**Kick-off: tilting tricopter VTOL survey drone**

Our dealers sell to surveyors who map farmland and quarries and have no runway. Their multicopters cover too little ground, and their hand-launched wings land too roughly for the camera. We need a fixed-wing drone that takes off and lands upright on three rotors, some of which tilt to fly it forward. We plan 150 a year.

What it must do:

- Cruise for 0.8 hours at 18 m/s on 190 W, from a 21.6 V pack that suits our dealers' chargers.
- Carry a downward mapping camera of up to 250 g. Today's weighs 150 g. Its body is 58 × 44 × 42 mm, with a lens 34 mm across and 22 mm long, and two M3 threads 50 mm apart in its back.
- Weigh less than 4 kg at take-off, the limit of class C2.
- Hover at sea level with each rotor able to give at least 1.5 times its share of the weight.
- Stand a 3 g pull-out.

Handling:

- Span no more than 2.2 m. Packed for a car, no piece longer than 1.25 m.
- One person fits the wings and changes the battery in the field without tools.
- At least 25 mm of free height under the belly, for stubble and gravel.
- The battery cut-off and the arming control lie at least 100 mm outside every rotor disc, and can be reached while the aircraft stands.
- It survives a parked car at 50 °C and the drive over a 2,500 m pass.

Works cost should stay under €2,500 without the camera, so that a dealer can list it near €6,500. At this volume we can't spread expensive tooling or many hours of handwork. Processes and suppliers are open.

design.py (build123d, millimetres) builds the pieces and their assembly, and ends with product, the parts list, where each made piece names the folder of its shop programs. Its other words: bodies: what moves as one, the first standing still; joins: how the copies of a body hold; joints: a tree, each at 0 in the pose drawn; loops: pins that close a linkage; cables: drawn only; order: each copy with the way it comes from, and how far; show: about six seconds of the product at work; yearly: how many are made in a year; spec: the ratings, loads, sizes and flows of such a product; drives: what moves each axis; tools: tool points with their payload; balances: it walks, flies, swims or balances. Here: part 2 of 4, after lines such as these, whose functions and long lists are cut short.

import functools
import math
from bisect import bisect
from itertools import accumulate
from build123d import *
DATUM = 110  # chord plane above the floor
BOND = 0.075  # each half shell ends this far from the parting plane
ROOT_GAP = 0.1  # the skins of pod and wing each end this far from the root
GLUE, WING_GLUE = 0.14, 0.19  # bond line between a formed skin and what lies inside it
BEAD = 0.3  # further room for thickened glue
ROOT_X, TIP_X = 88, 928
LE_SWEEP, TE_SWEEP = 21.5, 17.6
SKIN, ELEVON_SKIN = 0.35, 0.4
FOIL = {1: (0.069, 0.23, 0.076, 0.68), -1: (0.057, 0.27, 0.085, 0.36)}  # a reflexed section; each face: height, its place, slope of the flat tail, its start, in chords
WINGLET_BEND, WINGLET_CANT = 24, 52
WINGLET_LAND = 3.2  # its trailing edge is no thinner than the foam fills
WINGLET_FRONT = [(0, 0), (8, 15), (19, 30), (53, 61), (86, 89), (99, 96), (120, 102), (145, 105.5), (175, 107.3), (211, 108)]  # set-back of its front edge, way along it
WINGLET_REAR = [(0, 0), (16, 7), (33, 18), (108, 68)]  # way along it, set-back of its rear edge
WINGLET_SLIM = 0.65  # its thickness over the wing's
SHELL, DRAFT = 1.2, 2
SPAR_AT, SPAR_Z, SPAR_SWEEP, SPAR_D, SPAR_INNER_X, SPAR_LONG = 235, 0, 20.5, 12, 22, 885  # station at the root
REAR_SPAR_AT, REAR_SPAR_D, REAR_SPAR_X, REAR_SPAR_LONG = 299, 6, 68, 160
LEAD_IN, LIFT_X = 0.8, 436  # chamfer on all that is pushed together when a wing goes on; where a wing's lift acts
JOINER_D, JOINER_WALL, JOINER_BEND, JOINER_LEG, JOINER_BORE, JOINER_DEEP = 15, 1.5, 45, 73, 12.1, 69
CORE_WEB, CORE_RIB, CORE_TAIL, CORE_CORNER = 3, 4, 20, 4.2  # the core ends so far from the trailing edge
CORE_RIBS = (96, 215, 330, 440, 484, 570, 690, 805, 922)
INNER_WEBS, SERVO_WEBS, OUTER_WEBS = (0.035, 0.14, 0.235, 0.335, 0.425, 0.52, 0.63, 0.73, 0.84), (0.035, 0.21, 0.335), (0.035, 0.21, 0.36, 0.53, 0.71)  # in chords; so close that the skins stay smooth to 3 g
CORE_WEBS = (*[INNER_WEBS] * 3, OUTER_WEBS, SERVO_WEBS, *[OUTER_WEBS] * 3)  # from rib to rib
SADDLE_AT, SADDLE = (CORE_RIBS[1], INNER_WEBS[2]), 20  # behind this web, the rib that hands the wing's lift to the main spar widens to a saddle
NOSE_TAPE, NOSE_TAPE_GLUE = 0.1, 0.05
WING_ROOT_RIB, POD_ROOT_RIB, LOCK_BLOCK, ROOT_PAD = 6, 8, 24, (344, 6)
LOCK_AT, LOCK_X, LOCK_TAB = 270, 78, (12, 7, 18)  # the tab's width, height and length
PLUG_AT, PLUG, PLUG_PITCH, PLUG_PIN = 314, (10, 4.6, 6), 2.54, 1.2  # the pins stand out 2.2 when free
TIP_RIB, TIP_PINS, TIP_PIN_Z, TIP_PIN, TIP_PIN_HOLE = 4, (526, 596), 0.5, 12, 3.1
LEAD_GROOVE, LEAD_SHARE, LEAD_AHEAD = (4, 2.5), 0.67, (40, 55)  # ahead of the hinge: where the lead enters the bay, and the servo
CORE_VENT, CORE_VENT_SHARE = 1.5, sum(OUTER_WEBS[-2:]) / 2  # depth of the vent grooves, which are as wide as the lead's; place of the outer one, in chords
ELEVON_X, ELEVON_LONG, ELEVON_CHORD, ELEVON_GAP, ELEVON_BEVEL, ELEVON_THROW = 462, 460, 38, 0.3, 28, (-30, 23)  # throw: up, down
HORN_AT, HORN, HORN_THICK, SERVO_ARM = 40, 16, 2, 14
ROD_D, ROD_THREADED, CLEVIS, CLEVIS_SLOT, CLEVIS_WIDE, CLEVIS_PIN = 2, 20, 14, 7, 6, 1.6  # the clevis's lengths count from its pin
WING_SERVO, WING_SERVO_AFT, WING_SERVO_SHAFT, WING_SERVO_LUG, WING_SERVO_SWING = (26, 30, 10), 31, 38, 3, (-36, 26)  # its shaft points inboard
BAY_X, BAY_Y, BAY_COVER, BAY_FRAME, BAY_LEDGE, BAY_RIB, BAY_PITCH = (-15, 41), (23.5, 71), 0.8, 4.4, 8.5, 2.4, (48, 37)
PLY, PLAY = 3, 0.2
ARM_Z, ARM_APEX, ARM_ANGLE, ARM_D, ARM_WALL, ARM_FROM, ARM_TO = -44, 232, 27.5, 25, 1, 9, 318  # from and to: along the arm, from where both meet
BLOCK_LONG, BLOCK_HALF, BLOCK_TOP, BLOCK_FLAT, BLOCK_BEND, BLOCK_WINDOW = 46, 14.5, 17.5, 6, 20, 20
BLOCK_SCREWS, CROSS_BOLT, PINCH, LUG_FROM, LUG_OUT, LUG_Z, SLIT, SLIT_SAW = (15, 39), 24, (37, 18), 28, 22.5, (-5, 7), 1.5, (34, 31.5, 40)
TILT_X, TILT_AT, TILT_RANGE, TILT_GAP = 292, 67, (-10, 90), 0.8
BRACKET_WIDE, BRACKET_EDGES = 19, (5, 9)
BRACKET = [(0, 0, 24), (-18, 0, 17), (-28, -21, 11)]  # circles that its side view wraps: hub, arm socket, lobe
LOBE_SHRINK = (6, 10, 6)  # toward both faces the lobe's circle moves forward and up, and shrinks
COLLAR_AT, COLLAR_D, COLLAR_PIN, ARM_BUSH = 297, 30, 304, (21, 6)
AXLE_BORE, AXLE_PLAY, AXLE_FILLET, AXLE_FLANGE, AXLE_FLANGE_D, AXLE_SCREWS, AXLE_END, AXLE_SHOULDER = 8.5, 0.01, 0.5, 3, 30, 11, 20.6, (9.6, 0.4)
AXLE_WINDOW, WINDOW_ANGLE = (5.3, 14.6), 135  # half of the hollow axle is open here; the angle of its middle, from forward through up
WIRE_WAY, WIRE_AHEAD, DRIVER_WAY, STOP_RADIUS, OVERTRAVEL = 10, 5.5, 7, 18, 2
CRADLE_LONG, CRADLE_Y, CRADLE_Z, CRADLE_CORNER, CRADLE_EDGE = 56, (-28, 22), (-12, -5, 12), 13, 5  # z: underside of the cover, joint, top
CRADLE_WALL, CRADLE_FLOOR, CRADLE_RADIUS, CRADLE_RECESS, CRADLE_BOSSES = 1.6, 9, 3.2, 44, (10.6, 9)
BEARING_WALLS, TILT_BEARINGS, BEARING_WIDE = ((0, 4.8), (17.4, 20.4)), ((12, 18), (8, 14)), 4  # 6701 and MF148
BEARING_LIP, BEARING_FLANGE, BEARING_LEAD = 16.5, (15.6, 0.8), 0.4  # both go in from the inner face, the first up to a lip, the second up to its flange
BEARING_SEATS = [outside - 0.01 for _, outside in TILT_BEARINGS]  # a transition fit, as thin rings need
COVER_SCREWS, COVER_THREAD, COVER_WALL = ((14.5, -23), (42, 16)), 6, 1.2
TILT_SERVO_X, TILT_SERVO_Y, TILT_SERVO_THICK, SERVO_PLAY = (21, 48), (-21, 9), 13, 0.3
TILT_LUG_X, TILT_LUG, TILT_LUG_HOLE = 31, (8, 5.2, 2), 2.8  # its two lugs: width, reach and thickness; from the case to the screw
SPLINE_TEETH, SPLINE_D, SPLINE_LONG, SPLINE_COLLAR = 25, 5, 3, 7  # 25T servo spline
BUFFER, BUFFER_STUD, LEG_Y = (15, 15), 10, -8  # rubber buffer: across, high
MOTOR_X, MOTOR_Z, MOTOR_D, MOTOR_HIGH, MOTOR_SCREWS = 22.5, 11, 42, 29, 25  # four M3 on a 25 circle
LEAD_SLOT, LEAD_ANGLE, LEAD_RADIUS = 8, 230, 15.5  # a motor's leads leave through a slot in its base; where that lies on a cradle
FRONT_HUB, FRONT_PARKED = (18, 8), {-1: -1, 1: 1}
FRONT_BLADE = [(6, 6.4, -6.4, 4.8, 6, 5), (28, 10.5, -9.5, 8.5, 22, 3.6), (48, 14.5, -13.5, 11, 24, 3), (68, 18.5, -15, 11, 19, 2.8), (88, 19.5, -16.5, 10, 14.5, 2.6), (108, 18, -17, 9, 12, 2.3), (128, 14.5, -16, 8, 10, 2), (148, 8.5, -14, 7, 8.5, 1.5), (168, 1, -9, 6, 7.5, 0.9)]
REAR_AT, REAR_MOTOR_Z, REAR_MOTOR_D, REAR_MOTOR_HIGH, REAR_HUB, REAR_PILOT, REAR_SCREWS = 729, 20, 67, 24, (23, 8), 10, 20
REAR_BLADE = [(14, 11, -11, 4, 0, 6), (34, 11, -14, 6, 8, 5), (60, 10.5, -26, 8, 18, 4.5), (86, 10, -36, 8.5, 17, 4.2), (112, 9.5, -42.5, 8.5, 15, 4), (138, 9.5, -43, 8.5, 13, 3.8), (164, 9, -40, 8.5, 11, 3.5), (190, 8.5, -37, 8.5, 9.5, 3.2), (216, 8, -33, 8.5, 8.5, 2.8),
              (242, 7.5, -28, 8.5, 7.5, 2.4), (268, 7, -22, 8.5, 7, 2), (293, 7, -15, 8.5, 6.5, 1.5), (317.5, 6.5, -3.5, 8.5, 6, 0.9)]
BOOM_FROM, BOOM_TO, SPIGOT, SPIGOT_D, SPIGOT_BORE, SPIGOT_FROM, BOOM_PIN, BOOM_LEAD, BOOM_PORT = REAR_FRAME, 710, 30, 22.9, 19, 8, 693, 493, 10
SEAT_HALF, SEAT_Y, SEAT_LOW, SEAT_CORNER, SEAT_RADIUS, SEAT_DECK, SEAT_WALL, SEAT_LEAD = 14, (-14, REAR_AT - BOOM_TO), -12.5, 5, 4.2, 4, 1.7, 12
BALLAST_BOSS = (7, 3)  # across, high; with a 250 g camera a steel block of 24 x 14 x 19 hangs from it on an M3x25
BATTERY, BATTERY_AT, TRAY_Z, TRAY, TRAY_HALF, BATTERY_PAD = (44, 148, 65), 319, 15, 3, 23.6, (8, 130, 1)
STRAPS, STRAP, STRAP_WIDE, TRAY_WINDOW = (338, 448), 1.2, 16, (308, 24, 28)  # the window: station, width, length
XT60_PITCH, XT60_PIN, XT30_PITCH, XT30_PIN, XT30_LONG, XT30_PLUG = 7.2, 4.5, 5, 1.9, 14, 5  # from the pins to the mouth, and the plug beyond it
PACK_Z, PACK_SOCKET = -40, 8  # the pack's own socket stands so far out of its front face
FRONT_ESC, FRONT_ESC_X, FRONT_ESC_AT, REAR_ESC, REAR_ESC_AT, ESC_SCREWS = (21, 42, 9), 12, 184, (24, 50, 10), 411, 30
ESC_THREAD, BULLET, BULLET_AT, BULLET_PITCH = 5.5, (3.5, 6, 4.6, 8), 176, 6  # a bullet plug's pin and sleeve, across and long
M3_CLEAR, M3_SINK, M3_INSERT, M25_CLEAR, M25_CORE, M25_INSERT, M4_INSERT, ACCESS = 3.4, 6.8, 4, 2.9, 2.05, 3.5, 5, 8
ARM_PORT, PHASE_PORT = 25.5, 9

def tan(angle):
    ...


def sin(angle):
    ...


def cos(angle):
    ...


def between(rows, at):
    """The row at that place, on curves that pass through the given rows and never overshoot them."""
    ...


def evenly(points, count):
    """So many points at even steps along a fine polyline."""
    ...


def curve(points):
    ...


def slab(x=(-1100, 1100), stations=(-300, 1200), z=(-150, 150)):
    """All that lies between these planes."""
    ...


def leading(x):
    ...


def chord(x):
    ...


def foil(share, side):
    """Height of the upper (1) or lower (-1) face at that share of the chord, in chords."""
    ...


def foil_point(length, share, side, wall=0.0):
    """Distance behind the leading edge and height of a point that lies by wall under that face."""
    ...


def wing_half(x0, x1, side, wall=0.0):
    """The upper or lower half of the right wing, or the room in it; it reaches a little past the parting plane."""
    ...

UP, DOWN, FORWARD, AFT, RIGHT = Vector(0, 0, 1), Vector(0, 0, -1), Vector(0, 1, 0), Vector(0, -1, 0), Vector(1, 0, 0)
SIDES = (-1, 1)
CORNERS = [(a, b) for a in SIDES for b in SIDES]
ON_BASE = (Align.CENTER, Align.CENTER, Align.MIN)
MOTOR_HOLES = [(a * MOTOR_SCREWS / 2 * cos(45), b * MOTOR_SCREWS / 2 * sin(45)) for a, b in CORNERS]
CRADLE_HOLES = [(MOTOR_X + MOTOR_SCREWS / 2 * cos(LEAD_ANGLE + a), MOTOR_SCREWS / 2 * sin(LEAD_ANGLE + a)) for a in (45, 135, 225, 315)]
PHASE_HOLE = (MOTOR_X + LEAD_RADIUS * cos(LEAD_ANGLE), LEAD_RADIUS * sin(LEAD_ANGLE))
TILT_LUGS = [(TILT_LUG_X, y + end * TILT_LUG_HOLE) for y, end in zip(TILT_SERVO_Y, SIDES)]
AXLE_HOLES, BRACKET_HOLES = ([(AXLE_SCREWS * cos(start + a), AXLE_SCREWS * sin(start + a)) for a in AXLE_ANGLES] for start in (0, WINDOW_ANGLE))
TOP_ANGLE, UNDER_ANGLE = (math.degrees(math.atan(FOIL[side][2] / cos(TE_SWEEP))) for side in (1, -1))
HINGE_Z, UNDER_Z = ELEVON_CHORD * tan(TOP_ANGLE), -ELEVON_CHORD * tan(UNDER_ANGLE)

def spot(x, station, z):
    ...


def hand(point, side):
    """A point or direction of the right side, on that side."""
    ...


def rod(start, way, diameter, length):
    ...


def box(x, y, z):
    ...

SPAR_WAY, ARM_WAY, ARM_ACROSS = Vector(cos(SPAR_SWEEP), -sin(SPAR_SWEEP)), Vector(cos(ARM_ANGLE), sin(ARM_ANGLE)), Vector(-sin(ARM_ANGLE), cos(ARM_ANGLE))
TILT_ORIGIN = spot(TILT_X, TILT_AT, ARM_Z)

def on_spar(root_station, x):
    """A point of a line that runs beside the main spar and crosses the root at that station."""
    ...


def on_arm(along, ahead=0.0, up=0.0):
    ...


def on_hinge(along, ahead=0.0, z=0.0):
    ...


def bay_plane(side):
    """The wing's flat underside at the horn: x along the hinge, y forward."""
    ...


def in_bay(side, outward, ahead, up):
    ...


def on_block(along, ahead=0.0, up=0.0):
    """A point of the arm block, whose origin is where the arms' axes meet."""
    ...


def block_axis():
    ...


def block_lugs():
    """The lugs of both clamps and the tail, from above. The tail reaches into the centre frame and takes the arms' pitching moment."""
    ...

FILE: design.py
def make_arm_block():
    top_flat = BLOCK_TOP - BLOCK_HALF + BLOCK_FLAT
    half = [(BLOCK_FLAT, -BLOCK_HALF), (BLOCK_HALF, -BLOCK_FLAT), (BLOCK_HALF, top_flat), (BLOCK_FLAT, BLOCK_TOP)]
    saw_along, saw_out, saw_d = SLIT_SAW
    with BuildPart() as block:
        with BuildSketch(Plane(on_block(BLOCK_LONG), x_dir=ARM_ACROSS, z_dir=ARM_WAY)):
            Polygon(*half, *((-a, b) for a, b in half[::-1]), align=None)
        sweep(path=block_axis())
        with BuildSketch(Plane.XY.offset(LUG_Z[0])):
            add(block_lugs())
        extrude(amount=LUG_Z[1] - LUG_Z[0], dir=UP)
        Cylinder(BLOCK_WINDOW / 2, 60, mode=Mode.SUBTRACT)
        for side in SIDES:
            add(rod(hand(on_block(ARM_FROM - 1), side), hand(ARM_WAY, side), ARM_D, BLOCK_LONG), mode=Mode.SUBTRACT)
            add(Solid.make_cone(ARM_D / 2 - 0.25, 0, (ARM_D / 2 - 0.25) / tan(59), Plane(hand(on_block(ARM_FROM - 1), side), z_dir=-hand(ARM_WAY, side))), mode=Mode.SUBTRACT)  # the drill's point
            add(Solid.make_cone(ARM_D / 2 - 0.5, ARM_D / 2 + 1, 1.5, Plane(hand(on_block(BLOCK_LONG - 1), side), z_dir=hand(ARM_WAY, side))), mode=Mode.SUBTRACT)
            with BuildSketch(Plane.XY.offset(-SLIT / 2)):
                with Locations(hand(on_block(saw_along + 10, saw_out), side)):
                    SlotCenterToCenter(20, saw_d, rotation=side * ARM_ANGLE)
            extrude(amount=SLIT, mode=Mode.SUBTRACT)
            add([rod(hand(on_block(u), side), UP, 3, 30) for u in (*BLOCK_SCREWS, CROSS_BOLT)] + [rod(hand(on_block(*PINCH), side), UP, 3, 8)], mode=Mode.SUBTRACT)
            add([rod(hand(p, side), DOWN, M3_CLEAR, 20) for p in (on_block(CROSS_BOLT), on_block(*PINCH))], mode=Mode.SUBTRACT)
    return block.part


def make_motor_seat():
    """Its origin is where the rear rotor's axis crosses the boom's."""
    long, middle = SEAT_Y[1] - SEAT_Y[0], sum(SEAT_Y) / 2
    with BuildPart() as seat:
        with BuildSketch(Plane.XY.offset(SEAT_LOW)) as plan:
            with Locations((0, middle)):
                Rectangle(2 * SEAT_HALF, long)
            fillet(plan.vertices().group_by(Axis.Y)[0], SEAT_CORNER)
        extrude(amount=REAR_MOTOR_Z - SEAT_LOW)
        with BuildSketch(Plane.XZ.offset(-SEAT_Y[1])):
            Circle(SPIGOT_D / 2)
        extrude(amount=-SPIGOT)
        chamfer(seat.edges().group_by(Axis.Y)[-1], 0.5)
        with BuildSketch(Plane.XY.offset(SEAT_LOW)):
            with Locations((0, middle)):
                RectangleRounded(2 * (SEAT_HALF - SEAT_WALL), long - 2 * SEAT_WALL, SEAT_RADIUS)
        extrude(amount=REAR_MOTOR_Z - SEAT_DECK - SEAT_LOW, mode=Mode.SUBTRACT)
        add(rod((0, 0, REAR_MOTOR_Z - SEAT_DECK - BALLAST_BOSS[1]), UP, BALLAST_BOSS[0], BALLAST_BOSS[1] + 1))
        add(rod((0, 0, 0), UP, 3, 30), mode=Mode.SUBTRACT)  # the ballast's thread
        add(rod((0, SPIGOT_FROM, 0), FORWARD, SPIGOT_BORE, 50), mode=Mode.SUBTRACT)
        add([rod((x, y, 0), UP, M3_CLEAR, 30) for x, y in MOTOR_HOLES], mode=Mode.SUBTRACT)
        add(rod((0, SEAT_LEAD, 0), UP, PHASE_PORT, 30), mode=Mode.SUBTRACT)
        add(rod((-20, REAR_AT - BOOM_PIN, 0), RIGHT, 3, 40), mode=Mode.SUBTRACT)
    return seat.part


# ---------------------------------------------------------------- wing
def elevon_cove(side, wall=0.0):
    """The elevon's place in the right wing's upper (1) or lower (-1) skin, which is turned in all round it."""
    wires = []
    for high in (-6, 24):
        gap = ELEVON_GAP + wall + (high - HINGE_Z) * tan(DRAFT)
        ends = -ELEVON_GAP - gap, ELEVON_LONG + ELEVON_GAP + gap
        wires.append(Wire.make_polygon([on_hinge(along, ahead, side * high) for along, ahead in ((ends[0], -80), (ends[0], gap), (ends[1], gap), (ends[1], -80))]))
    return Solid.make_loft(wires, ruled=True)


def bay_cut():
    return [Vector(p.X, p.Y) for p in (in_bay(1, BAY_X[a], BAY_Y[b], 0) for a, b in ((0, 0), (1, 0), (1, 1), (0, 1)))]


@functools.cache
def make_wing_skin(side):
    """The right wing's upper (1) or lower (-1) skin."""
    with BuildPart() as skin:
        add(wing_half(ROOT_X + ROOT_GAP, TIP_X - ROOT_GAP, side) & slab(z=(side * BOND, side * 50)))
        add(elevon_cove(side), mode=Mode.SUBTRACT)
        add(wing_half(ROOT_X - 5, TIP_X + 5, side, SKIN).cut(elevon_cove(side, SKIN)), mode=Mode.SUBTRACT)
        if side < 0:
            with BuildSketch() as bay:
                Polygon(*bay_cut(), align=None)
                fillet(bay.vertices(), 3)
            extrude(amount=30, both=True, mode=Mode.SUBTRACT)
    return skin.part


def rib_outline(x0, x1, wall, bead=0.0):
    """What fits inside the wing from x0 to x1, as seen from the right, back to where it is 2.4 high; bead is room for glue under its belly."""
    rear = leading(x0) + chord(x0) - (2.4 + 2 * wall) / (FOIL[1][2] + FOIL[-1][2])
    last, lines = (rear - leading(x1)) / chord(x1), []
    for side in SIDES:
        points = []
        for k in range(17):
            behind, z = foil_point(chord(x1), last * (0.12 + 0.88 * k / 16) ** 2, side, wall)
            station = leading(x1) + behind if k < 16 else rear
            room = between([(0, 0), (0.14, bead), (0.36, bead), (0.6, 0), (1, 0)], behind / chord(x1))[0] * (side < 0)
            points.append(Vector(-station, side * (min(abs(z), chord(x0) * foil((station - leading(x0)) / chord(x0), side) - wall) - room)))
        lines.append(points)
    return Face(Wire([curve(lines[0]), Edge.make_line(lines[0][-1], lines[1][-1]), curve(lines[1]), Edge.make_line(lines[1][0], lines[0][0])]))


CORE_X = (ROOT_X + WING_ROOT_RIB + ROOT_GAP, TIP_X - TIP_RIB - ROOT_GAP)
CORE_WINDOWS = {1: ((-4, 32), (23, 70)), -1: ((BAY_X[0] - 5.5, BAY_X[1] + 5.5), (BAY_Y[0] - 3.5, BAY_Y[1] + 3.5))}  # for the servo, and below for its frame
LEAD_WAY = [on_spar(PLUG_AT, ROOT_X), spot(CORE_RIBS[3] - 10, leading(CORE_RIBS[3] - 10) + LEAD_SHARE * chord(CORE_RIBS[3] - 10), 0), on_hinge(HORN_AT + BAY_X[0], LEAD_AHEAD[0])]


def lead_way():
    with BuildLine() as groove:
        FilletPolyline(*LEAD_WAY, radius=40)
    return groove.wire()


def vent_ways():
    """One groove crosses the webs of each bay and one the outer ribs. With the lead's groove they let every cell breathe through the servo's window."""
    on_core = lambda x, share: spot(x, leading(x) + share * chord(x), 0)
    middles = [(inner + outer) / 2 for inner, outer in zip(CORE_RIBS, CORE_RIBS[1:])]
    across = [(on_core(x, sum(webs[:2]) / 2), on_core(x, max(sum(webs[-2:]) / 2, CORE_VENT_SHARE))) for x, webs in zip(middles, CORE_WEBS)]
    return [*across, (on_core(middles[CORE_WEBS.index(SERVO_WEBS)], CORE_VENT_SHARE), on_core(middles[-1], CORE_VENT_SHARE))]


def along_hinge(along, ahead):
    return Pos(on_hinge(along, ahead)) * Rot(0, 0, -TE_SWEEP)


def core_plan():
    """The core from above, with room ahead of its nose. It stops short of the trailing edge and of the elevon."""
    with BuildSketch() as plan:
        Polygon(*((x, -leading(x) + 5) for x in CORE_X[::-1]), *((x, -leading(x) - chord(x) + CORE_TAIL) for x in CORE_X), align=None)
        with Locations(along_hinge(-2 * ELEVON_GAP - SKIN - BEAD - CORE_CORNER, ELEVON_GAP + SKIN + BEAD)):
            RectangleRounded(2 * ELEVON_LONG, 2 * ELEVON_CHORD, CORE_CORNER, align=(Align.MIN, Align.MAX), mode=Mode.SUBTRACT)
    return plan.sketch


def core_slots(side):
    """The slots between the webs of the upper (1) or lower (-1) half, and its window for the servo."""
    (x0, x1), (y0, y1) = CORE_WINDOWS[side]
    with BuildSketch() as slots:
        for inner, outer, webs in zip(CORE_RIBS, CORE_RIBS[1:], CORE_WEBS):
            for front, rear in zip(webs, webs[1:]):
                ends = [rib + way * (SADDLE if (rib, front) == SADDLE_AT else CORE_RIB) / 2 for rib, way in ((inner, 1), (outer, -1))]
                Polygon(*((x, -leading(x) - share * chord(x) + way * CORE_WEB / 2 / cos(SPAR_SWEEP)) for share, way in ((rear, 1), (front, -1)) for x in ends[::way]), align=None)
        fillet(slots.vertices(), CORE_CORNER)
        with Locations(along_hinge(HORN_AT + x0, y0)):
            RectangleRounded(x1 - x0, y1 - y0, CORE_CORNER, align=(Align.MIN, Align.MIN))
    return slots.sketch


@functools.cache
def make_wing_core(side):
    """The right wing's upper (1) or lower (-1) half. The spars lie unbonded in its grooves, so that core and skins grow with the heat and the carbon doesn't hold them."""
    with BuildPart() as core:
        with BuildSketch(Plane.XY.offset(side * BOND)):
            add(core_plan())
        extrude(amount=20, dir=UP * side)
        add(wing_half(ROOT_X - 5, TIP_X + 5, side, SKIN + WING_GLUE), mode=Mode.INTERSECT)
        with BuildSketch():
            add(core_slots(side))
        extrude(amount=20, both=True, mode=Mode.SUBTRACT)
        add([rod(on_spar(SPAR_AT, SPAR_INNER_X), SPAR_WAY, SPAR_D + PLAY, TIP_X + 100), rod(on_spar(REAR_SPAR_AT, REAR_SPAR_X), SPAR_WAY, REAR_SPAR_D + PLAY, REAR_SPAR_LONG + CORE_RIB)], mode=Mode.SUBTRACT)
        if side < 0:
            with BuildSketch():  # for the servo's lead
                trace(lead_way(), line_width=LEAD_GROOVE[0])
            extrude(amount=LEAD_GROOVE[1], dir=DOWN, mode=Mode.SUBTRACT)
            with BuildSketch():  # vents, so that heat and height don't blow the skins out between the webs
                for start, end in vent_ways():
                    SlotCenterPoint((start + end) / 2, end, LEAD_GROOVE[0])
            extrude(amount=CORE_VENT, dir=DOWN, mode=Mode.SUBTRACT)
    return core.part


def make_nose_tape():
    """It lies round the right core's nose, in the bond line, and laps both skins."""
    shares = [(side, FOIL[side][3] * (k / 14) ** 2) for side, steps in ((-1, range(5, 0, -1)), (1, range(5))) for k in steps]
    sections = []
    for x in CORE_X:
        faces = [[Vector(x, -leading(x) - s, z) for s, z in (foil_point(chord(x), share, side, SKIN + NOSE_TAPE_GLUE + inset) for side, share in shares)] for inset in (0, NOSE_TAPE)]
        sections.append(Wire([curve(faces[0]), Edge.make_line(faces[0][-1], faces[1][-1]), curve(faces[1][::-1]), Edge.make_line(faces[1][0], faces[0][0])]))
    return Solid.make_loft(sections, ruled=True)


def make_tip_rib():
    with BuildPart() as rib:
        with BuildSketch():
            add(rib_outline(TIP_X - TIP_RIB, TIP_X, SKIN + WING_GLUE, bead=BEAD / 2))
            with Locations(*((-s, TIP_PIN_Z) for s in TIP_PINS)):
                Circle(TIP_PIN_HOLE / 2, mode=Mode.SUBTRACT)
        extrude(amount=TIP_RIB)
    return rib.part


def along_spar(root_station, x0, x1, wide, high):
    """A bar that runs beside the spar, with its ends cut at x0 and x1."""
    a, b = on_spar(root_station, x0), on_spar(root_station, x1)
    return Solid.extrude(Face(Wire.make_rect(wide, high, Plane(a, x_dir=FORWARD, z_dir=RIGHT))), b - a)


def spar_hole(root_station, diameter):
    return rod(on_spar(root_station, 50), SPAR_WAY, diameter, 70)


def plug_hole():
    return Pos(on_spar(PLUG_AT, ROOT_X)) * box((-20, 20), (-(PLUG[0] + PLAY) / 2, (PLUG[0] + PLAY) / 2), (-(PLUG[1] + PLAY) / 2, (PLUG[1] + PLAY) / 2))


@functools.cache
def make_wing_root_rib():
    wide, high, long = LOCK_TAB
    with BuildPart() as rib:
        with BuildSketch(Plane.YZ.offset(ROOT_X)):
            add(rib_outline(ROOT_X, ROOT_X + WING_ROOT_RIB, SKIN + WING_GLUE + 0.02))
            with Locations((-203, 3)):
                SlotOverall(30, 10, mode=Mode.SUBTRACT)
        extrude(amount=WING_ROOT_RIB)
        add(along_spar(LOCK_AT, ROOT_X - long, ROOT_X + 1, wide, high))
        chamfer(rib.faces().sort_by(Axis.X)[0].edges(), 2 * LEAD_IN)
        add(rod(on_spar(LOCK_AT, LOCK_X) + DOWN * 5, UP, M3_INSERT, 10), mode=Mode.SUBTRACT)
        add([spar_hole(SPAR_AT, SPAR_D + PLAY), spar_hole(REAR_SPAR_AT, REAR_SPAR_D + PLAY), plug_hole()], mode=Mode.SUBTRACT)
    return rib.part


LOCK_SEAT_Z = SPAR_Z - LOCK_TAB[1] / 2 - 3.5


@functools.cache
def make_pod_root_rib():
    wide, high, long = LOCK_TAB
    with BuildPart() as rib:
        with BuildSketch(Plane.YZ.offset(ROOT_X)):
            add(rib_outline(ROOT_X - 2, ROOT_X, SHELL + GLUE / 2))
            with Locations((-ROOT_PAD[0], 0)):  # a pad under its tail sets the bond line
                Rectangle(ROOT_PAD[1], 10, align=(Align.CENTER, Align.MAX), mode=Mode.INTERSECT)
            add(rib_outline(ROOT_X - POD_ROOT_RIB, ROOT_X, SHELL + GLUE, bead=BEAD / 2))
            with Locations((-203, 3)):
                SlotOverall(30, 10, mode=Mode.SUBTRACT)
        extrude(amount=-POD_ROOT_RIB)
        with BuildSketch(Plane.YZ.offset(ROOT_X - POD_ROOT_RIB)):
            add(rib_outline(ROOT_X - LOCK_BLOCK, ROOT_X, SHELL + GLUE + BEAD))
            with Locations((-280, 0)):
                Rectangle(48, 40, mode=Mode.INTERSECT)
        extrude(amount=POD_ROOT_RIB - LOCK_BLOCK)
        add([spar_hole(SPAR_AT, JOINER_D + PLAY), spar_hole(REAR_SPAR_AT, REAR_SPAR_D + PLAY), plug_hole(),
             along_spar(LOCK_AT, ROOT_X - long - 1, ROOT_X + 1, wide + 0.6, high + 0.4)], mode=Mode.SUBTRACT)
        add(Solid.make_cone(REAR_SPAR_D / 2, REAR_SPAR_D / 2 + 2.5, 6, Plane(on_spar(REAR_SPAR_AT, ROOT_X - 3), z_dir=SPAR_WAY)), mode=Mode.SUBTRACT)  # leads the rear spar in
        screw = on_spar(LOCK_AT, LOCK_X)
        add([rod(screw + UP * 7, DOWN, M3_CLEAR, 20), rod((screw.X, screw.Y, LOCK_SEAT_Z), DOWN, 7, 10)], mode=Mode.SUBTRACT)
    return rib.part


def winglet_spine(way):
    """The point of the winglet's chord surface so far along it, seen from behind, and its cant there."""
    cant = min(math.degrees(way / WINGLET_BEND), WINGLET_CANT)
    straight = way - math.radians(cant) * WINGLET_BEND
    return TIP_X + WINGLET_BEND * sin(cant) + straight * cos(cant), WINGLET_BEND * (1 - cos(cant)) + straight * sin(cant), cant


def winglet_section(way, front):
    """The winglet's section so far along it, with its front edge set back by front."""
    x, z, cant = winglet_spine(way)
    length = chord(TIP_X) + between(WINGLET_REAR, way)[0] - front
    slim = between([(0, 1), (8, 0.98), (40, WINGLET_SLIM), (200, WINGLET_SLIM)], way)[0]
    thick = max(slim * length, WINGLET_LAND / (FOIL[1][0] + FOIL[-1][0]))
    run_in = thick * (FOIL[1][2] + FOIL[-1][2]) / WINGLET_LAND
    faces = [[spot(x, leading(TIP_X) + front + f * length, z) + Vector(-sin(cant), 0, cos(cant)) * side * (thick * foil(f, side) + WINGLET_LAND / 2 * f ** (0.7 * run_in)) for f in ((k / 14) ** 2 for k in range(15))] for side in SIDES]
    return Wire([curve(faces[0][::-1] + faces[1][1:]), Edge.make_line(faces[1][-1], faces[0][-1])])


@functools.cache
def winglet_outside():
    outline = evenly([Vector(k, between(WINGLET_FRONT, k)[0] * 2.5) for k in range(WINGLET_FRONT[-1][0] + 1)], 27)
    return Solid.make_loft([winglet_section(p.Y / 2.5, p.X) for p in outline])


def make_winglet():
    with BuildPart() as winglet:
        add(winglet_outside())
        add([rod(spot(TIP_X, s, TIP_PIN_Z), RIGHT, TIP_PIN_HOLE, TIP_PIN - TIP_RIB + 0.5) for s in TIP_PINS], mode=Mode.SUBTRACT)
    return winglet.part


# ---------------------------------------------------------------- elevon
ELEVON_WEDGE = tan(TOP_ANGLE) + tan(UNDER_ANGLE)
ELEVON_TOP = (ELEVON_CHORD - ELEVON_GAP - 0.3) / cos(TOP_ANGLE)
ELEVON_UNDER = (-ELEVON_GAP - (HINGE_Z - UNDER_Z) * tan(ELEVON_BEVEL), 2 * ELEVON_SKIN / ELEVON_WEDGE + 0.2 - ELEVON_CHORD)  # its front and rear edge


def elevon_section():
    """The core's corners, ahead of the hinge and above the chord plane."""
    top = lambda y: (y, HINGE_Z + y * tan(TOP_ANGLE) - ELEVON_SKIN / cos(TOP_ANGLE))
    under = lambda y: (y, UNDER_Z - y * tan(UNDER_ANGLE) + ELEVON_SKIN / cos(UNDER_ANGLE))
    rear = ELEVON_UNDER[1] + 4
    return [top(-ELEVON_GAP - 0.5), top(rear), under(rear), under(ELEVON_UNDER[0] + 0.2)]


def make_elevon_core():
    with BuildPart() as core:
        with BuildSketch(Plane.YZ):
            Polygon(*elevon_section(), align=None)
        extrude(amount=ELEVON_LONG / 2, both=True)
    return core.part


def make_strip(long, wide, thick):
    """A flat strip that hangs below its origin and runs aft from it."""
    with BuildPart() as strip:
        Box(long, wide, thick, align=(Align.CENTER, Align.MAX, Align.MAX))
    return strip.part


def make_elevon_top():
    return make_strip(ELEVON_LONG, round(ELEVON_TOP, 1), ELEVON_SKIN)


def make_elevon_bottom():
    return make_strip(ELEVON_LONG, round(ELEVON_UNDER[0] - ELEVON_UNDER[1], 1), ELEVON_SKIN)


HORN_EYE, HORN_BORE = bay_plane(1).to_local_coords(on_hinge(HORN_AT, 0, HINGE_Z - HORN)), CLEVIS_PIN + 0.1


def make_horn():
    """Its origin lies under the hinge, on the wing's underside."""
    _, y, z = HORN_EYE
    with BuildPart() as horn:
        with BuildSketch(Plane.YZ):
            Polygon((-5, 0), (-22, 0), (-22, -1.2), (y - 1, z - 2.6), (y + 2, z + 1.9), (-5, -1.2), align=None)
            with Locations((y, z)):
                Circle(2.8)
                Circle(HORN_BORE / 2, mode=Mode.SUBTRACT)
        extrude(amount=HORN_THICK / 2, both=True)
        add(box((-6, 6), (-22, -5), (-1.2, 0)))
    return horn.part


BAY_MIDDLE = (sum(BAY_X) / 2, sum(BAY_Y) / 2)
BAY_SCREWS = [(BAY_MIDDLE[0] + a * BAY_PITCH[0] / 2, BAY_MIDDLE[1] + b * BAY_PITCH[1] / 2) for a, b in CORNERS]
SERVO_LUGS = [(3 + WING_SERVO[0] / 2, y) for y in (WING_SERVO_AFT - WING_SERVO_LUG, WING_SERVO_AFT + WING_SERVO[1] + WING_SERVO_LUG)]


def make_servo_frame():
    """Its origin lies in the middle of the face that is glued to the skin."""
    long, wide = BAY_X[1] - BAY_X[0], BAY_Y[1] - BAY_Y[0]
    with BuildPart() as frame:
        with BuildSketch():
            RectangleRounded(long + 10, wide + 6, 4)
            RectangleRounded(long - 2 * BAY_LEDGE, wide - 0.5, 2, mode=Mode.SUBTRACT)
        extrude(amount=2.4)
        with BuildSketch():
            with GridLocations(*BAY_PITCH, 2, 2):
                Circle(4)
        extrude(amount=BAY_FRAME)
        with GridLocations(*BAY_PITCH, 2, 2):
            Cylinder(M25_INSERT / 2, 20, mode=Mode.SUBTRACT)
    return frame.part


@functools.cache
def make_servo_cover():
    """Its origin lies on its inner face, under the hinge."""
    with BuildPart() as cover:
        with BuildSketch():
            with Locations(BAY_MIDDLE):
                RectangleRounded(BAY_X[1] - BAY_X[0] - 0.8, BAY_Y[1] - BAY_Y[0] - 0.8, 2.6)
            with Locations(*BAY_SCREWS):
                Circle(M25_CLEAR / 2, mode=Mode.SUBTRACT)
            with Locations((0, WING_SERVO_SHAFT)):
                RectangleRounded(4, 19, 1.5, mode=Mode.SUBTRACT)
        extrude(amount=-BAY_COVER)
        with BuildSketch():
            with Locations(*SERVO_LUGS):
                Rectangle(10, 2 * WING_SERVO_LUG - 0.4)
            with Locations(*((BAY_MIDDLE[0], y + end * BAY_RIB / 2) for (_, y), end in zip(SERVO_LUGS, SIDES))):  # these ribs take the servo's torque to the screws
                Rectangle(BAY_X[1] - BAY_X[0] - 2 * BAY_LEDGE - 2, BAY_RIB)
        extrude(amount=WING_SERVO[2] / 2 - 1)
        with Locations(*SERVO_LUGS):
            Cylinder(0.9, 20, mode=Mode.SUBTRACT)
    return cover.part


# ---------------------------------------------------------------- tilt unit, the right one
def wrapped(circles):
    """The outline of a band drawn round circles (x, y, radius) that follow each other anticlockwise."""
    normals = []
    for (ax, ay, ar), (bx, by, br) in zip(circles, circles[1:] + circles[:1]):
        normals.append(math.atan2(by - ay, bx - ax) - math.acos((ar - br) / math.hypot(bx - ax, by - ay)))
    rim = lambda c, angle: Vector(c[0] + c[2] * math.cos(angle), c[1] + c[2] * math.sin(angle))
    edges = []
    for k, c in enumerate(circles):
        turn = (normals[k] - normals[k - 1]) % math.tau
        edges += [Edge.make_three_point_arc(*(rim(c, normals[k - 1] + turn * t) for t in (0, 0.5, 1))), Edge.make_line(rim(c, normals[k]), rim(circles[(k + 1) % len(circles)], normals[k]))]
    return Face(Wire(edges))

def bracket_section(deep):
    """The bracket's side view so far behind its face: rounded off along both faces, and tapering to the lobe."""
    rounding = lambda radius, way: radius - math.sqrt(max(radius ** 2 - max(radius - way, 0) ** 2, 0))
    inset = rounding(BRACKET_EDGES[0], deep) + rounding(BRACKET_EDGES[1], BRACKET_WIDE - deep)
    share = rounding(1, 2 * min(deep, BRACKET_WIDE - deep) / BRACKET_WIDE)
    (y, z, r), (forward, up, shrink) = BRACKET[2], LOBE_SHRINK
    return wrapped([*((a, b, c - inset) for a, b, c in BRACKET[:2]), (y + forward * share, z + up * share, r - shrink * share)])


FOOT_SPOT = Vector(-TILT_GAP - BRACKET_WIDE / 2, LEG_Y, BUFFER[1] - DATUM - ARM_Z)


@functools.cache
def make_tilt_bracket():
    face, mouth = Plane.YZ.offset(-TILT_GAP), on_arm(COLLAR_AT) - TILT_ORIGIN
    first, swing = -TILT_RANGE[0] + OVERTRAVEL, TILT_RANGE[1] - TILT_RANGE[0] + 2 * OVERTRAVEL
    with BuildPart() as bracket:
        for turn in range(0, 181, 15):
            deep = BRACKET_WIDE * (1 - cos(turn)) / 2
            with BuildSketch(face.offset(-deep)):
                add(bracket_section(deep))
        loft()
        with BuildSketch(Plane(mouth, x_dir=ARM_WAY, z_dir=UP)):
            with BuildLine():
                Polyline((0, COLLAR_D / 2 - 0.5), (0, 0), (21, 0), (21, COLLAR_D / 2 - 1))
                ThreePointArc((21, COLLAR_D / 2 - 1), (13, COLLAR_D / 2 + 1), (0, COLLAR_D / 2 - 0.5))
            make_face()
        revolve(axis=Axis(mouth, ARM_WAY))
        add(rod(FOOT_SPOT, UP, BUFFER[0], -FOOT_SPOT.Z - BRACKET[0][2] / 2))  # the front leg
        add(rod(FOOT_SPOT, UP, M4_INSERT, BUFFER_STUD + 1), mode=Mode.SUBTRACT)
        add([rod(mouth, ARM_WAY, ARM_D + PLAY, ARM_TO - COLLAR_AT), Solid.make_cone(ARM_D / 2 + 0.7, ARM_D / 2, 0.7, Plane(mouth, z_dir=ARM_WAY))], mode=Mode.SUBTRACT)
        add(rod(on_arm(COLLAR_PIN) - TILT_ORIGIN, DOWN, 3, 20), mode=Mode.SUBTRACT)
        with BuildSketch(face):  # seat of the axle's flange
            Circle((AXLE_FLANGE_D + PLAY) / 2)
        extrude(amount=-AXLE_FLANGE, mode=Mode.SUBTRACT)
        add([rod((-TILT_GAP, y, z), -RIGHT, M3_INSERT, AXLE_FLANGE + 7) for y, z in BRACKET_HOLES], mode=Mode.SUBTRACT)
        with BuildLine():  # the leads' way from the arm into the hollow axle
            FilletPolyline(*(on_arm(ARM_TO - back, WIRE_AHEAD) - TILT_ORIGIN for back in (6, 0)), (-9, 0, 0), (0, 0, 0), radius=0.6 * WIRE_WAY)
        with BuildSketch(Plane.YZ):
            Circle(WIRE_WAY / 2)
        sweep(mode=Mode.SUBTRACT)
        add(rod((0, 0, 0), -RIGHT, DRIVER_WAY, 2 * BRACKET_WIDE), mode=Mode.SUBTRACT)  # for the servo's centre screw
        with BuildSketch(face):  # the ends of this groove are the hard stops
            SlotArc(Edge.make_circle(STOP_RADIUS, start_angle=first - swing, end_angle=first), 3.6)
        extrude(amount=-4.4, mode=Mode.SUBTRACT)
    return bracket.part


def cradle_plan(inset=0.0):
    """The cradle from above, or what lies so far inside its outer wall."""
    with BuildSketch() as plan:
        with Locations((0, sum(CRADLE_Y) / 2)):
            Rectangle(CRADLE_LONG - inset, CRADLE_Y[1] - CRADLE_Y[0] - 2 * inset, align=(Align.MIN, Align.CENTER))
        fillet(plan.vertices().group_by(Axis.X)[-1], CRADLE_CORNER - inset)
    return plan.sketch


def cradle_pocket(deep):
    """The room under the cradle's deck; its deep part leaves the two seats that the servo's lugs are screwed to."""
    with BuildSketch() as pocket:
        add(cradle_plan(CRADLE_WALL))
        Rectangle(2 * BEARING_WALLS[0][1], 80, mode=Mode.SUBTRACT)
        with Locations((sum(BEARING_WALLS[1]) / 2, CRADLE_BOSSES[1])):
            Rectangle(BEARING_WALLS[1][1] - BEARING_WALLS[1][0], 50, align=(Align.CENTER, Align.MAX), mode=Mode.SUBTRACT)
        (x0, y0), (x1, y1) = COVER_SCREWS
        with Locations((x0 - 3, y0 + 3)):
            Rectangle(7, 10, align=(Align.MIN, Align.MAX), mode=Mode.SUBTRACT)
        with Locations((x1, y1 - 3)):
            Rectangle(6, 10, align=(Align.CENTER, Align.MIN), mode=Mode.SUBTRACT)
        if deep:
            with Locations((TILT_LUG_X + TILT_LUG[0] / 2, TILT_SERVO_Y[0] - SERVO_PLAY)):
                Rectangle(TILT_LUG_X + TILT_LUG[0] / 2 - BEARING_WALLS[1][0], 20, align=(Align.MAX, Align.MAX), mode=Mode.SUBTRACT)
            with Locations((TILT_LUG_X - TILT_LUG[0] / 2, TILT_SERVO_Y[1] + SERVO_PLAY)):
                Rectangle(TILT_LUG[0], 20, align=(Align.MIN, Align.MIN), mode=Mode.SUBTRACT)
        offset(amount=-CRADLE_RADIUS, kind=Kind.INTERSECTION)
        offset(amount=CRADLE_RADIUS, kind=Kind.ARC)
    return pocket.sketch


def outer_edges(part, level):
    """The edges of a cradle's top (-1) or bottom (0), without the one at its inner face."""
    return [e for e in part.edges().group_by(Axis.Z)[level] if e.center().X > 0.1]


@functools.cache
def make_cradle():
    _, joint, top = CRADLE_Z
    with BuildPart() as cradle:
        with BuildSketch(Plane.XY.offset(joint)):
            add(cradle_plan())
        extrude(amount=top - joint)
        fillet(outer_edges(cradle, -1), CRADLE_EDGE)
        add([box(wall, (-half, half), (-CRADLE_BOSSES[0], joint)) for wall, half in zip(BEARING_WALLS, CRADLE_BOSSES)])
        for deep, floor in ((False, TILT_LUG[2] / 2), (True, CRADLE_FLOOR)):
            with BuildSketch(Plane.XY.offset(joint)):
                add(cradle_pocket(deep))
            extrude(amount=floor - joint, dir=UP, mode=Mode.SUBTRACT)
        with BuildSketch(Plane.XY.offset(MOTOR_Z)):
            with Locations((MOTOR_X, 0)):
                Circle(CRADLE_RECESS / 2)
                Rectangle(2 * MOTOR_X, CRADLE_RECESS / 2, align=(Align.MAX, Align.CENTER))
        extrude(amount=top - MOTOR_Z, mode=Mode.SUBTRACT)
        add([rod((x, y, CRADLE_FLOOR), UP, M3_CLEAR, 4) for x, y in CRADLE_HOLES] + [rod((*PHASE_HOLE, CRADLE_FLOOR), UP, PHASE_PORT, 4)], mode=Mode.SUBTRACT)
        for spots, z in ((COVER_SCREWS, joint), (TILT_LUGS, TILT_LUG[2] / 2)):
            add([rod((x, y, z), UP, d, deep) for x, y in spots for d, deep in ((2.5, COVER_THREAD), (M25_CORE, COVER_THREAD + 2))], mode=Mode.SUBTRACT)
        add([rod((0, 0, 0), RIGHT, d, deep) for d, deep in zip((BEARING_SEATS[0], BEARING_LIP, BEARING_SEATS[1]), (BEARING_WIDE, BEARING_WALLS[0][1], BEARING_WALLS[1][1]))], mode=Mode.SUBTRACT)
        add([Solid.make_cone(d / 2 + BEARING_LEAD, d / 2 - 0.5, BEARING_LEAD + 0.5, Plane.YZ.offset(mouth)) for d, (mouth, _) in zip(BEARING_SEATS, BEARING_WALLS)], mode=Mode.SUBTRACT)
        add(rod((0, STOP_RADIUS, 0), RIGHT, 3, 8), mode=Mode.SUBTRACT)
    return cradle.part


@functools.cache
def make_cradle_cover():
    bottom, joint, _ = CRADLE_Z
    with BuildPart() as room:
        with BuildSketch(Plane.XY.offset(bottom + COVER_WALL)):
            add(cradle_plan(COVER_WALL))
        extrude(amount=10)
        fillet(outer_edges(room, 0), CRADLE_EDGE - COVER_WALL)
        split(bisect_by=Plane.YZ.offset(COVER_WALL))
    with BuildPart() as cover:
        with BuildSketch(Plane.XY.offset(bottom)):
            add(cradle_plan())
        extrude(amount=joint - bottom)
        fillet(outer_edges(cover, 0), CRADLE_EDGE)
        add(room.part, mode=Mode.SUBTRACT)
        add(box((0, 4), (-CRADLE_BOSSES[0] - 0.3, CRADLE_BOSSES[0] + 0.3), (bottom + COVER_WALL, joint)), mode=Mode.SUBTRACT)
        add([rod((x, y, bottom + 1), UP, 7.2, joint - bottom - 1) for x, y in COVER_SCREWS])
        add([rod((x, y, bottom), UP, d, deep) for x, y in COVER_SCREWS for d, deep in ((M25_CLEAR, 10), (5.2, 4))], mode=Mode.SUBTRACT)
    return cover.part


def spline_outline(play=0.0):
    return [((SPLINE_D / 2 + play - 0.25 * (k % 2)) * cos(180 * k / SPLINE_TEETH), (SPLINE_D / 2 + play - 0.25 * (k % 2)) * sin(180 * k / SPLINE_TEETH)) for k in range(2 * SPLINE_TEETH)]


BEARING_X = (0, BEARING_WALLS[1][0] - BEARING_FLANGE[1])  # their inner faces
AXLE_STOP = BEARING_X[1] - 0.1  # a push on the cradle ends on this shoulder, not in the servo


def make_tilt_axle():
    """Its z is the unit's x. The leads run through its bore and out of its window, which faces +x, so that the tilt only twists them."""
    (shaft, journal), back, edge = ((bore - AXLE_PLAY) / 2 for bore, _ in TILT_BEARINGS), -TILT_GAP - AXLE_FLANGE, BEARING_LEAD
    step = AXLE_STOP - AXLE_SHOULDER[1]
    with BuildPart() as axle:
        with BuildSketch(Plane.XZ) as profile:
            Polygon((AXLE_BORE / 2 + 1, back), (AXLE_FLANGE_D / 2 - edge, back), (AXLE_FLANGE_D / 2, back + edge), (AXLE_FLANGE_D / 2, -TILT_GAP), (shaft, -TILT_GAP), (shaft, step - edge), (shaft - edge, step),
                    (AXLE_SHOULDER[0] / 2, step), (AXLE_SHOULDER[0] / 2, AXLE_STOP), (journal, AXLE_STOP), (journal, AXLE_END - edge), (journal - edge, AXLE_END), (SPLINE_D / 2 + edge, AXLE_END),
                    (SPLINE_D / 2 - 0.25, AXLE_END - edge - 0.25), (SPLINE_D / 2 - 0.25, AXLE_WINDOW[1]), (AXLE_BORE / 2, AXLE_WINDOW[1]), (AXLE_BORE / 2, back + 1), align=None)
            fillet([v for v in profile.vertices() if abs(v.X - shaft) + abs(v.Y + TILT_GAP) < 0.01], AXLE_FILLET)
        revolve(axis=Axis.Z)
        with BuildSketch(Plane.XY.offset(AXLE_END)):
            Polygon(*spline_outline(0.02), align=None)
        extrude(amount=AXLE_WINDOW[1] - AXLE_END, mode=Mode.SUBTRACT)
        add(box((0, 10), (-10, 10), AXLE_WINDOW), mode=Mode.SUBTRACT)
        with Locations(*((x, y, -TILT_GAP) for x, y in AXLE_HOLES)):
            CounterSinkHole(M3_CLEAR / 2, M3_SINK / 2, counter_sink_angle=90)
    return axle.part


# ---------------------------------------------------------------- bought: tubes and fasteners
def make_tube(diameter, wall, length, holes=(), lead_in=0.0):
    """holes: distance along it, diameter, and whether it goes through both walls; they lie along x. lead_in: a chamfer on its first end."""
    with BuildPart() as tube:
        with BuildSketch():
            Circle(diameter / 2)
            Circle(diameter / 2 - wall, mode=Mode.SUBTRACT)
        extrude(amount=length)
        if lead_in:
            chamfer(tube.faces().sort_by(Axis.Z)[0].outer_wire().edges(), lead_in)
        for along, d, both in holes:
            add(rod((-diameter * both, 0, along), RIGHT, d, 2 * diameter), mode=Mode.SUBTRACT)
    return tube.part


def make_screw(head, d, length):
    outlines = {"cap": [(d * 0.75 + 0.5, 0), (d * 0.75 + 0.5, d - 0.3), (d * 0.75 + 0.25, d)], "button": [(d - 0.15, 0), (d - 0.15, d / 12), (d * 0.75, d * 0.38), (d * 0.4, d * 0.55)],
                "pan": [(2.1, 0), (2.1, 1.05), (1.4, 1.8)], "flat": [(d * 1.12, 0)], "flange": [(3.25, 0), (3.25, 0.5), (2.3, 0.6), (1.2, 1.6)], "thumb": [(3, 0), (3, 5), (6, 5), (6, 7.5)]}
    top = outlines[head][-1][1]
    with BuildPart() as screw:
        with BuildSketch(Plane.XZ):
            Polygon((0, -length), (d * 0.38, -length), (d / 2, d * 0.12 - length), (d / 2, -0.62 * d * (head == "flat")), *outlines[head], (0, top), align=None)
        revolve(axis=Axis.Z)
        if head != "thumb":
            with BuildSketch(Plane.XY.offset(top)):
                RegularPolygon(d * (0.42 if head == "cap" else 0.33), 6, major_radius=False)
            extrude(amount=-d * 0.36, mode=Mode.SUBTRACT)
    return screw.part


def make_ring(bore, outside, low, high):
    """Washers, spacers, inserts, magnets, pins and pads."""
    with BuildPart() as ring:
        with BuildSketch(Plane.XY.offset(low)):
            Circle(outside / 2)
            if bore:
                Circle(bore / 2, mode=Mode.SUBTRACT)
        extrude(amount=high - low)
    return ring.part


def make_lock_nut():
    with BuildPart() as nut:
        with BuildSketch():
            RegularPolygon(2.75, 6, major_radius=False)
        extrude(amount=2.4)
        Cylinder(2.5, 4, align=ON_BASE)
        Cylinder(1.5, 10, mode=Mode.SUBTRACT)
    return nut.part


def make_bearing_outer(k):
    bore, outside = TILT_BEARINGS[k]
    with BuildPart() as ring:
        Cylinder(outside / 2, BEARING_WIDE, align=ON_BASE)
        if k:
            Cylinder(BEARING_FLANGE[0] / 2, BEARING_FLANGE[1], align=ON_BASE)
        Cylinder(bore / 2 + 1, 20, mode=Mode.SUBTRACT)
    return ring.part


def make_bearing_inner(k):
    bore, _ = TILT_BEARINGS[k]
    with BuildPart() as ring:
        add(make_ring(bore, bore + 1.9, 0, BEARING_WIDE))
        chamfer(ring.edges().filter_by(GeomType.CIRCLE).group_by(SortBy.RADIUS)[0], 0.2)
    return ring.part


def make_buffer():
    """It hangs below z = 0, and its stud points up."""
    with BuildPart() as buffer:
        add(rod((0, 0, 0), DOWN, *BUFFER))
        fillet(buffer.edges().sort_by(Axis.Z)[0], 1.5)
        Cylinder(2, BUFFER_STUD, align=ON_BASE)
    return buffer.part


def make_clevis():
    """Its pin lies along x through the origin, and its rod along z."""
    with BuildPart() as clevis:
        with BuildSketch(Plane.YZ):
            with Locations((0, CLEVIS_SLOT / 2)):
                SlotCenterToCenter(CLEVIS_SLOT, 4.4, rotation=90)
        extrude(amount=CLEVIS_WIDE / 2, both=True)
        add(rod((0, 0, CLEVIS_SLOT), UP, 4.2, CLEVIS - CLEVIS_SLOT))
        Box(HORN_THICK + PLAY, 10, 2 * CLEVIS_SLOT, mode=Mode.SUBTRACT)
        add([rod((-5, 0, 0), RIGHT, CLEVIS_PIN, 10), rod((0, 0, 0), UP, ROD_D, CLEVIS)], mode=Mode.SUBTRACT)
    return clevis.part


def make_clevis_pin():
    """It screws into the clevis's far cheek."""
    with BuildPart() as pin:
        add([rod((0, 0, 0), DOWN, CLEVIS_PIN, CLEVIS_WIDE + 0.4), rod((0, 0, 0), UP, 3, 1)])
        with Locations((0, 0, 1)):
            Box(4, 0.4, 1, mode=Mode.SUBTRACT)
    return pin.part


def make_nut(bore, across_flats, high):
    with BuildPart() as nut:
        with BuildSketch():
            RegularPolygon(across_flats / 2, 6, major_radius=False)
            Circle(bore / 2, mode=Mode.SUBTRACT)
        extrude(amount=high)
    return nut.part


def make_spinner_nut():
    with BuildPart() as nut:
        with BuildSketch(Plane.XZ):
            with BuildLine():
                Polyline((0, 15), (0, 9), (3, 9), (3, 0), (6, 0), (6, 6))
                EllipticalCenterArc((0, 6), 6, 9, start_angle=0, arc_size=90)
            make_face()
        revolve(axis=Axis.Z)
        add(rod((0, -7, 11), FORWARD, 2, 14), mode=Mode.SUBTRACT)
    return nut.part


# ---------------------------------------------------------------- bought: motors, propellers, servos
def make_motor_base(outside, post, high, shaft, leads):
    """The leads leave through the slot on +x, so far from the axis."""
    with BuildPart() as base:
        Cylinder(outside / 2, 4.5, align=ON_BASE)
        Cylinder(post / 2, high, align=ON_BASE)
        Cylinder(shaft / 2 + 0.02, 60, mode=Mode.SUBTRACT)
        with Locations(*MOTOR_HOLES):
            Cylinder(1.5, 12, mode=Mode.SUBTRACT)
        with BuildSketch():
            SlotCenterPoint((leads + 10, 0), (leads, 0), LEAD_SLOT)
        extrude(amount=4.5, mode=Mode.SUBTRACT)
    return base.part


def make_winding(teeth, post, root, tip, wide, low, high):
    with BuildPart() as winding:
        with BuildSketch(Plane.XY.offset(low)):
            Circle(root)
            with PolarLocations((root + tip) / 2 - 1, teeth):
                Rectangle(tip - root + 1, wide)
            with PolarLocations(tip - 0.9, teeth):
                Rectangle(1.2, math.tau * tip / teeth * 0.72)
            Circle(post / 2, mode=Mode.SUBTRACT)
        extrude(amount=high - low)
    return winding.part


def make_front_bell():
    rim = MOTOR_D / 2
    with BuildPart() as bell:
        with BuildSketch(Plane.XZ) as profile:
            Polygon((0, 1), (2, 1), (2, 20.1), (5, 20.1), (5, 23), (15, 22), (18.3, 19), (18.3, 5), (rim, 5), (rim, 23), (8, 26), (8, MOTOR_HIGH), (3, MOTOR_HIGH), (3, MOTOR_HIGH + 17), (0, MOTOR_HIGH + 17), align=None)
            fillet(profile.vertices().group_by(Axis.X)[-1].sort_by(Axis.Y)[-1], 5)
        revolve(axis=Axis.Z)
    return bell.part


def make_rear_bell():
    rim, top = REAR_MOTOR_D / 2, REAR_MOTOR_HIGH
    with BuildPart() as bell:
        with BuildSketch(Plane.XZ):
            Polygon((0, 1), (3, 1), (3, 18.1), (6, 18.1), (6, 19), (13, 19), (14, 21), (rim - 3, 19), (rim - 3, 6), (rim, 6), (rim, 20), (rim - 1, 21), (13, top), (REAR_PILOT / 2, top), (REAR_PILOT / 2, top + REAR_HUB[1]), (0, top + REAR_HUB[1]), align=None)
        revolve(axis=Axis.Z)
        with BuildSketch(Plane.XY.offset(17)) as windows:
            Circle(rim - 3.5)
            Circle(14.5, mode=Mode.SUBTRACT)
            for angle in (30, 90, 150):
                Rectangle(80, 5, rotation=angle, mode=Mode.SUBTRACT)
            fillet(windows.vertices(), 2.5)
        extrude(amount=10, mode=Mode.SUBTRACT)
        with Locations(*((0, end * REAR_SCREWS / 2, top) for end in SIDES)):
            Cylinder(1.5, 12, mode=Mode.SUBTRACT)
    return bell.part


def blade(rows, turning):
    """One blade along +x; turning is 1 for anticlockwise as seen from above."""
    wires = []
    for radius, front, rear, high, pitch, thick in rows:
        a, b = Vector(radius, turning * front, high), Vector(radius, turning * rear, high - (front - rear) * tan(pitch))
        camber = min(0.04 * (front - rear), thick / 2) * (pitch > 6)
        face = lambda side: [a + (b - a) * f + UP * (camber * 4 * f * (1 - f) + side * (thick * 1.3 * math.sqrt(f) * (1 - f) + 0.12 * f)) for f in ((k / 6) ** 2 for k in range(7))]
        wires.append(Wire([curve(face(-1)[::-1] + face(1)[1:]), Edge.make_line(face(1)[-1], face(-1)[-1])]))
    return Solid.make_loft(wires)


def make_front_propeller():
    with BuildPart() as propeller:
        Cylinder(FRONT_HUB[0] / 2, FRONT_HUB[1], align=ON_BASE)
        with PolarLocations(0, 2):
            add(blade(FRONT_BLADE, -1))
        Cylinder(3.02, 30, mode=Mode.SUBTRACT)
    return propeller.part


def make_rear_propeller():
    with BuildPart() as propeller:
        with BuildSketch():
            SlotOverall(46, REAR_HUB[0])
        extrude(amount=REAR_HUB[1])
        with PolarLocations(0, 2):
            add(blade(REAR_BLADE, 1))
        Cylinder(REAR_PILOT / 2 + 0.02, 30, mode=Mode.SUBTRACT)
        with Locations((-REAR_SCREWS / 2, 0), (REAR_SCREWS / 2, 0)):
            Cylinder(1.6, 30, mode=Mode.SUBTRACT)
    return propeller.part


def make_tilt_servo():
    with BuildPart() as servo:
        add(box(TILT_SERVO_X, TILT_SERVO_Y, (-TILT_SERVO_THICK / 2, TILT_SERVO_THICK / 2)))
        fillet(servo.edges().filter_by(Axis.Z), 2)
        with BuildSketch():
            with Locations((TILT_LUG_X, sum(TILT_SERVO_Y) / 2)):
                RectangleRounded(TILT_LUG[0], TILT_SERVO_Y[1] - TILT_SERVO_Y[0] + 2 * TILT_LUG[1], 2)
            with Locations(*TILT_LUGS):
                Circle(M25_CLEAR / 2, mode=Mode.SUBTRACT)
        extrude(amount=TILT_LUG[2] / 2, both=True)
        add(rod((TILT_SERVO_X[0], 0, 0), RIGHT, SPLINE_COLLAR + 0.05, 8), mode=Mode.SUBTRACT)
    return servo.part


def make_tilt_spline():
    """Its z is the unit's x."""
    with BuildPart() as output:
        with BuildSketch(Plane.XY.offset(AXLE_END)):
            Polygon(*spline_outline(), align=None)
        extrude(amount=-SPLINE_LONG)
        add(rod((0, 0, AXLE_END), UP, SPLINE_COLLAR, TILT_SERVO_X[0] + 7.95 - AXLE_END))
        add(rod((0, 0, AXLE_END - SPLINE_LONG), UP, 2.5, COVER_THREAD), mode=Mode.SUBTRACT)
    return output.part


def make_wing_servo():
    """Its origin is on its shaft, in the plane of its arm."""
    long, wide, thick = WING_SERVO
    aft = WING_SERVO_AFT - WING_SERVO_SHAFT
    with BuildPart() as servo:
        add(box((3, 3 + long), (aft, aft + wide), (-thick / 2, thick / 2)))
        chamfer(servo.edges().filter_by(Axis.X), 0.8)
        with BuildSketch():
            with Locations((3 + long / 2, aft + wide / 2)):
                RectangleRounded(8, wide + 4 * WING_SERVO_LUG, 2)
            with Locations(*((x, y - WING_SERVO_SHAFT) for x, y in SERVO_LUGS)):
                Circle(1.2, mode=Mode.SUBTRACT)
        extrude(amount=1, both=True)
        add(rod((3, 0, 0), RIGHT, 5.05, 8), mode=Mode.SUBTRACT)
    return servo.part


def make_servo_arm():
    with BuildPart() as arm:
        with BuildSketch(Plane.YZ):
            add(wrapped([(0, 0, 4), (0, -SERVO_ARM, 2.4)]))
            with Locations((0, -SERVO_ARM)):
                Circle(CLEVIS_PIN / 2 + 0.03, mode=Mode.SUBTRACT)
        extrude(amount=1, both=True)
        add(rod((0, 0, 0), RIGHT, 5, 10.95))
    return arm.part


# ---------------------------------------------------------------- bought: electrics
def make_case(size, corner, holes=(), deep=4.5):
    """A cased unit standing on z = 0, with M3 holes in its underside."""
    with BuildPart() as case:
        with BuildSketch():
            RectangleRounded(size[0], size[1], corner)
        extrude(amount=size[2])
        for x, y in holes:
            add(rod((x, y, 0), UP, 3, deep), mode=Mode.SUBTRACT)
    return case.part


def make_controller(size, bullets=()):
    """bullets: sockets for the motor's leads in its top."""
    with BuildPart() as controller:
        add(make_case(size, 2, [(0, end * ESC_SCREWS / 2) for end in SIDES], ESC_THREAD))
        with Locations((0, 0, size[2])):
            with GridLocations(3.6, 0, 5, 1):
                Box(1.8, size[1], 5, mode=Mode.SUBTRACT)
        for x, y in bullets:
            add(rod((x, y, size[2]), DOWN, BULLET[2] + 1, 3))
            add(rod((x, y, size[2]), DOWN, *BULLET[:2]), mode=Mode.SUBTRACT)
    return controller.part


def make_bullet():
    with BuildPart() as plug:
        add([rod((0, 0, 0), DOWN, BULLET[0] + 0.02, BULLET[1] - 0.3), rod((0, 0, 0), UP, *BULLET[2:])])
    return plug.part


def make_battery():
    """Twelve 21700 cells in shrink sleeve, two wide, three high and two long; its top is z = 0."""
    with BuildPart() as battery:
        with BuildSketch(Plane.XZ):
            with Locations((0, -BATTERY[2] / 2)):
                RectangleRounded(BATTERY[0], BATTERY[2], 10)
        extrude(amount=BATTERY[1])
        with Locations((0, 0, PACK_Z - TRAY_Z + BATTERY_PAD[2])):  # its socket, by which it is also drawn out
            Box(20, PACK_SOCKET, 12, align=(Align.CENTER, Align.MIN, Align.CENTER))
            Box(13.6, PACK_SOCKET, 6.2, align=(Align.CENTER, Align.MIN, Align.CENTER), mode=Mode.SUBTRACT)
    return battery.part


def make_strap():
    with BuildPart() as strap:
        with BuildSketch(Plane.XZ) as inside:
            with Locations((0, TRAY)):
                Rectangle(BATTERY[0] + 2 * STRAP, BATTERY[2] + BATTERY_PAD[2] + TRAY + STRAP, align=(Align.CENTER, Align.MAX))
            fillet(inside.vertices().group_by(Axis.Y)[0], 10 + STRAP)
            with Locations((0, TRAY)):
                RectangleRounded(BATTERY[0] + 2 * STRAP, 2 * STRAP, STRAP - 0.01)
            with Locations((0, -BATTERY_PAD[2] - BATTERY[2] / 2)):
                RectangleRounded(BATTERY[0], BATTERY[2], 10, mode=Mode.SUBTRACT)
            with Locations((0, TRAY)):
                Rectangle(BATTERY[0], 20, align=(Align.CENTER, Align.MAX), mode=Mode.SUBTRACT)
        extrude(amount=STRAP_WIDE / 2, both=True)
    return strap.part


def make_xt60(socket):
    """The socket hangs below z = 0; the plug goes up into it."""
    with BuildPart() as half:
        if socket:
            add([box((-7.8, 7.8), (-4.1, 4.1), (-16, 0)), *(rod((side * XT60_PITCH / 2, 0, 0), UP, XT60_PIN - 0.15, 2.8) for side in SIDES)])
            add(box((-6.8, 6.8), (-3.1, 3.1), (-16, -8)), mode=Mode.SUBTRACT)
        else:
            add([box((-7.8, 7.8), (-4.1, 4.1), (-24, -16)), box((-6.82, 6.82), (-3.12, 3.12), (-16, -8.2))])
    return half.part


def make_main_key():
    """A plug whose poles are bridged, with an eye to pull it by."""
    with BuildPart() as key:
        add(make_xt60(False))
        with BuildSketch(Plane.XZ):
            with Locations((0, -30)):
                RectangleRounded(15, 22, 6)
            with Locations((0, -33)):
                Circle(5, mode=Mode.SUBTRACT)
        extrude(amount=2, both=True)
    return key.part


def make_xt30(socket):
    """The socket lies on the board, with its pins at the origin and its mouth toward +y."""
    with BuildPart() as half:
        if socket:
            add([box((-4.95, 4.95), (-1.5, 8), (0, 5.2)), box((-4.4, 4.4), (8, XT30_LONG), (0.7, 4.5)), *(rod((side * XT30_PITCH / 2, 0, 0), DOWN, XT30_PIN - 0.15, 2.6) for side in SIDES)])
        else:
            add(box((-5.1, 5.1), (8.2, XT30_LONG + XT30_PLUG), (0.1, 5.1)))
            add(box((-4.38, 4.38), (8, XT30_LONG), (0.72, 4.48)), mode=Mode.SUBTRACT)
    return half.part


def make_root_connector(socket):
    """Three spring pins on the wing press on flat pads that lie sunk in the pod, so the spars alone locate the wing. Its origin lies in the root's plane, and the wing toward +x."""
    wide, high, long = PLUG
    with BuildPart() as half:
        face = -PLUG_PIN - 0.2 if socket else 0
        add(box((face, face - long if socket else long), (-wide / 2, wide / 2), (-high / 2, high / 2)))
        add([rod((face, k * PLUG_PITCH, 0), *((RIGHT, 2.2, 0.2) if socket else (-RIGHT, 1, PLUG_PIN))) for k in (-1, 0, 1)])
    return half.part
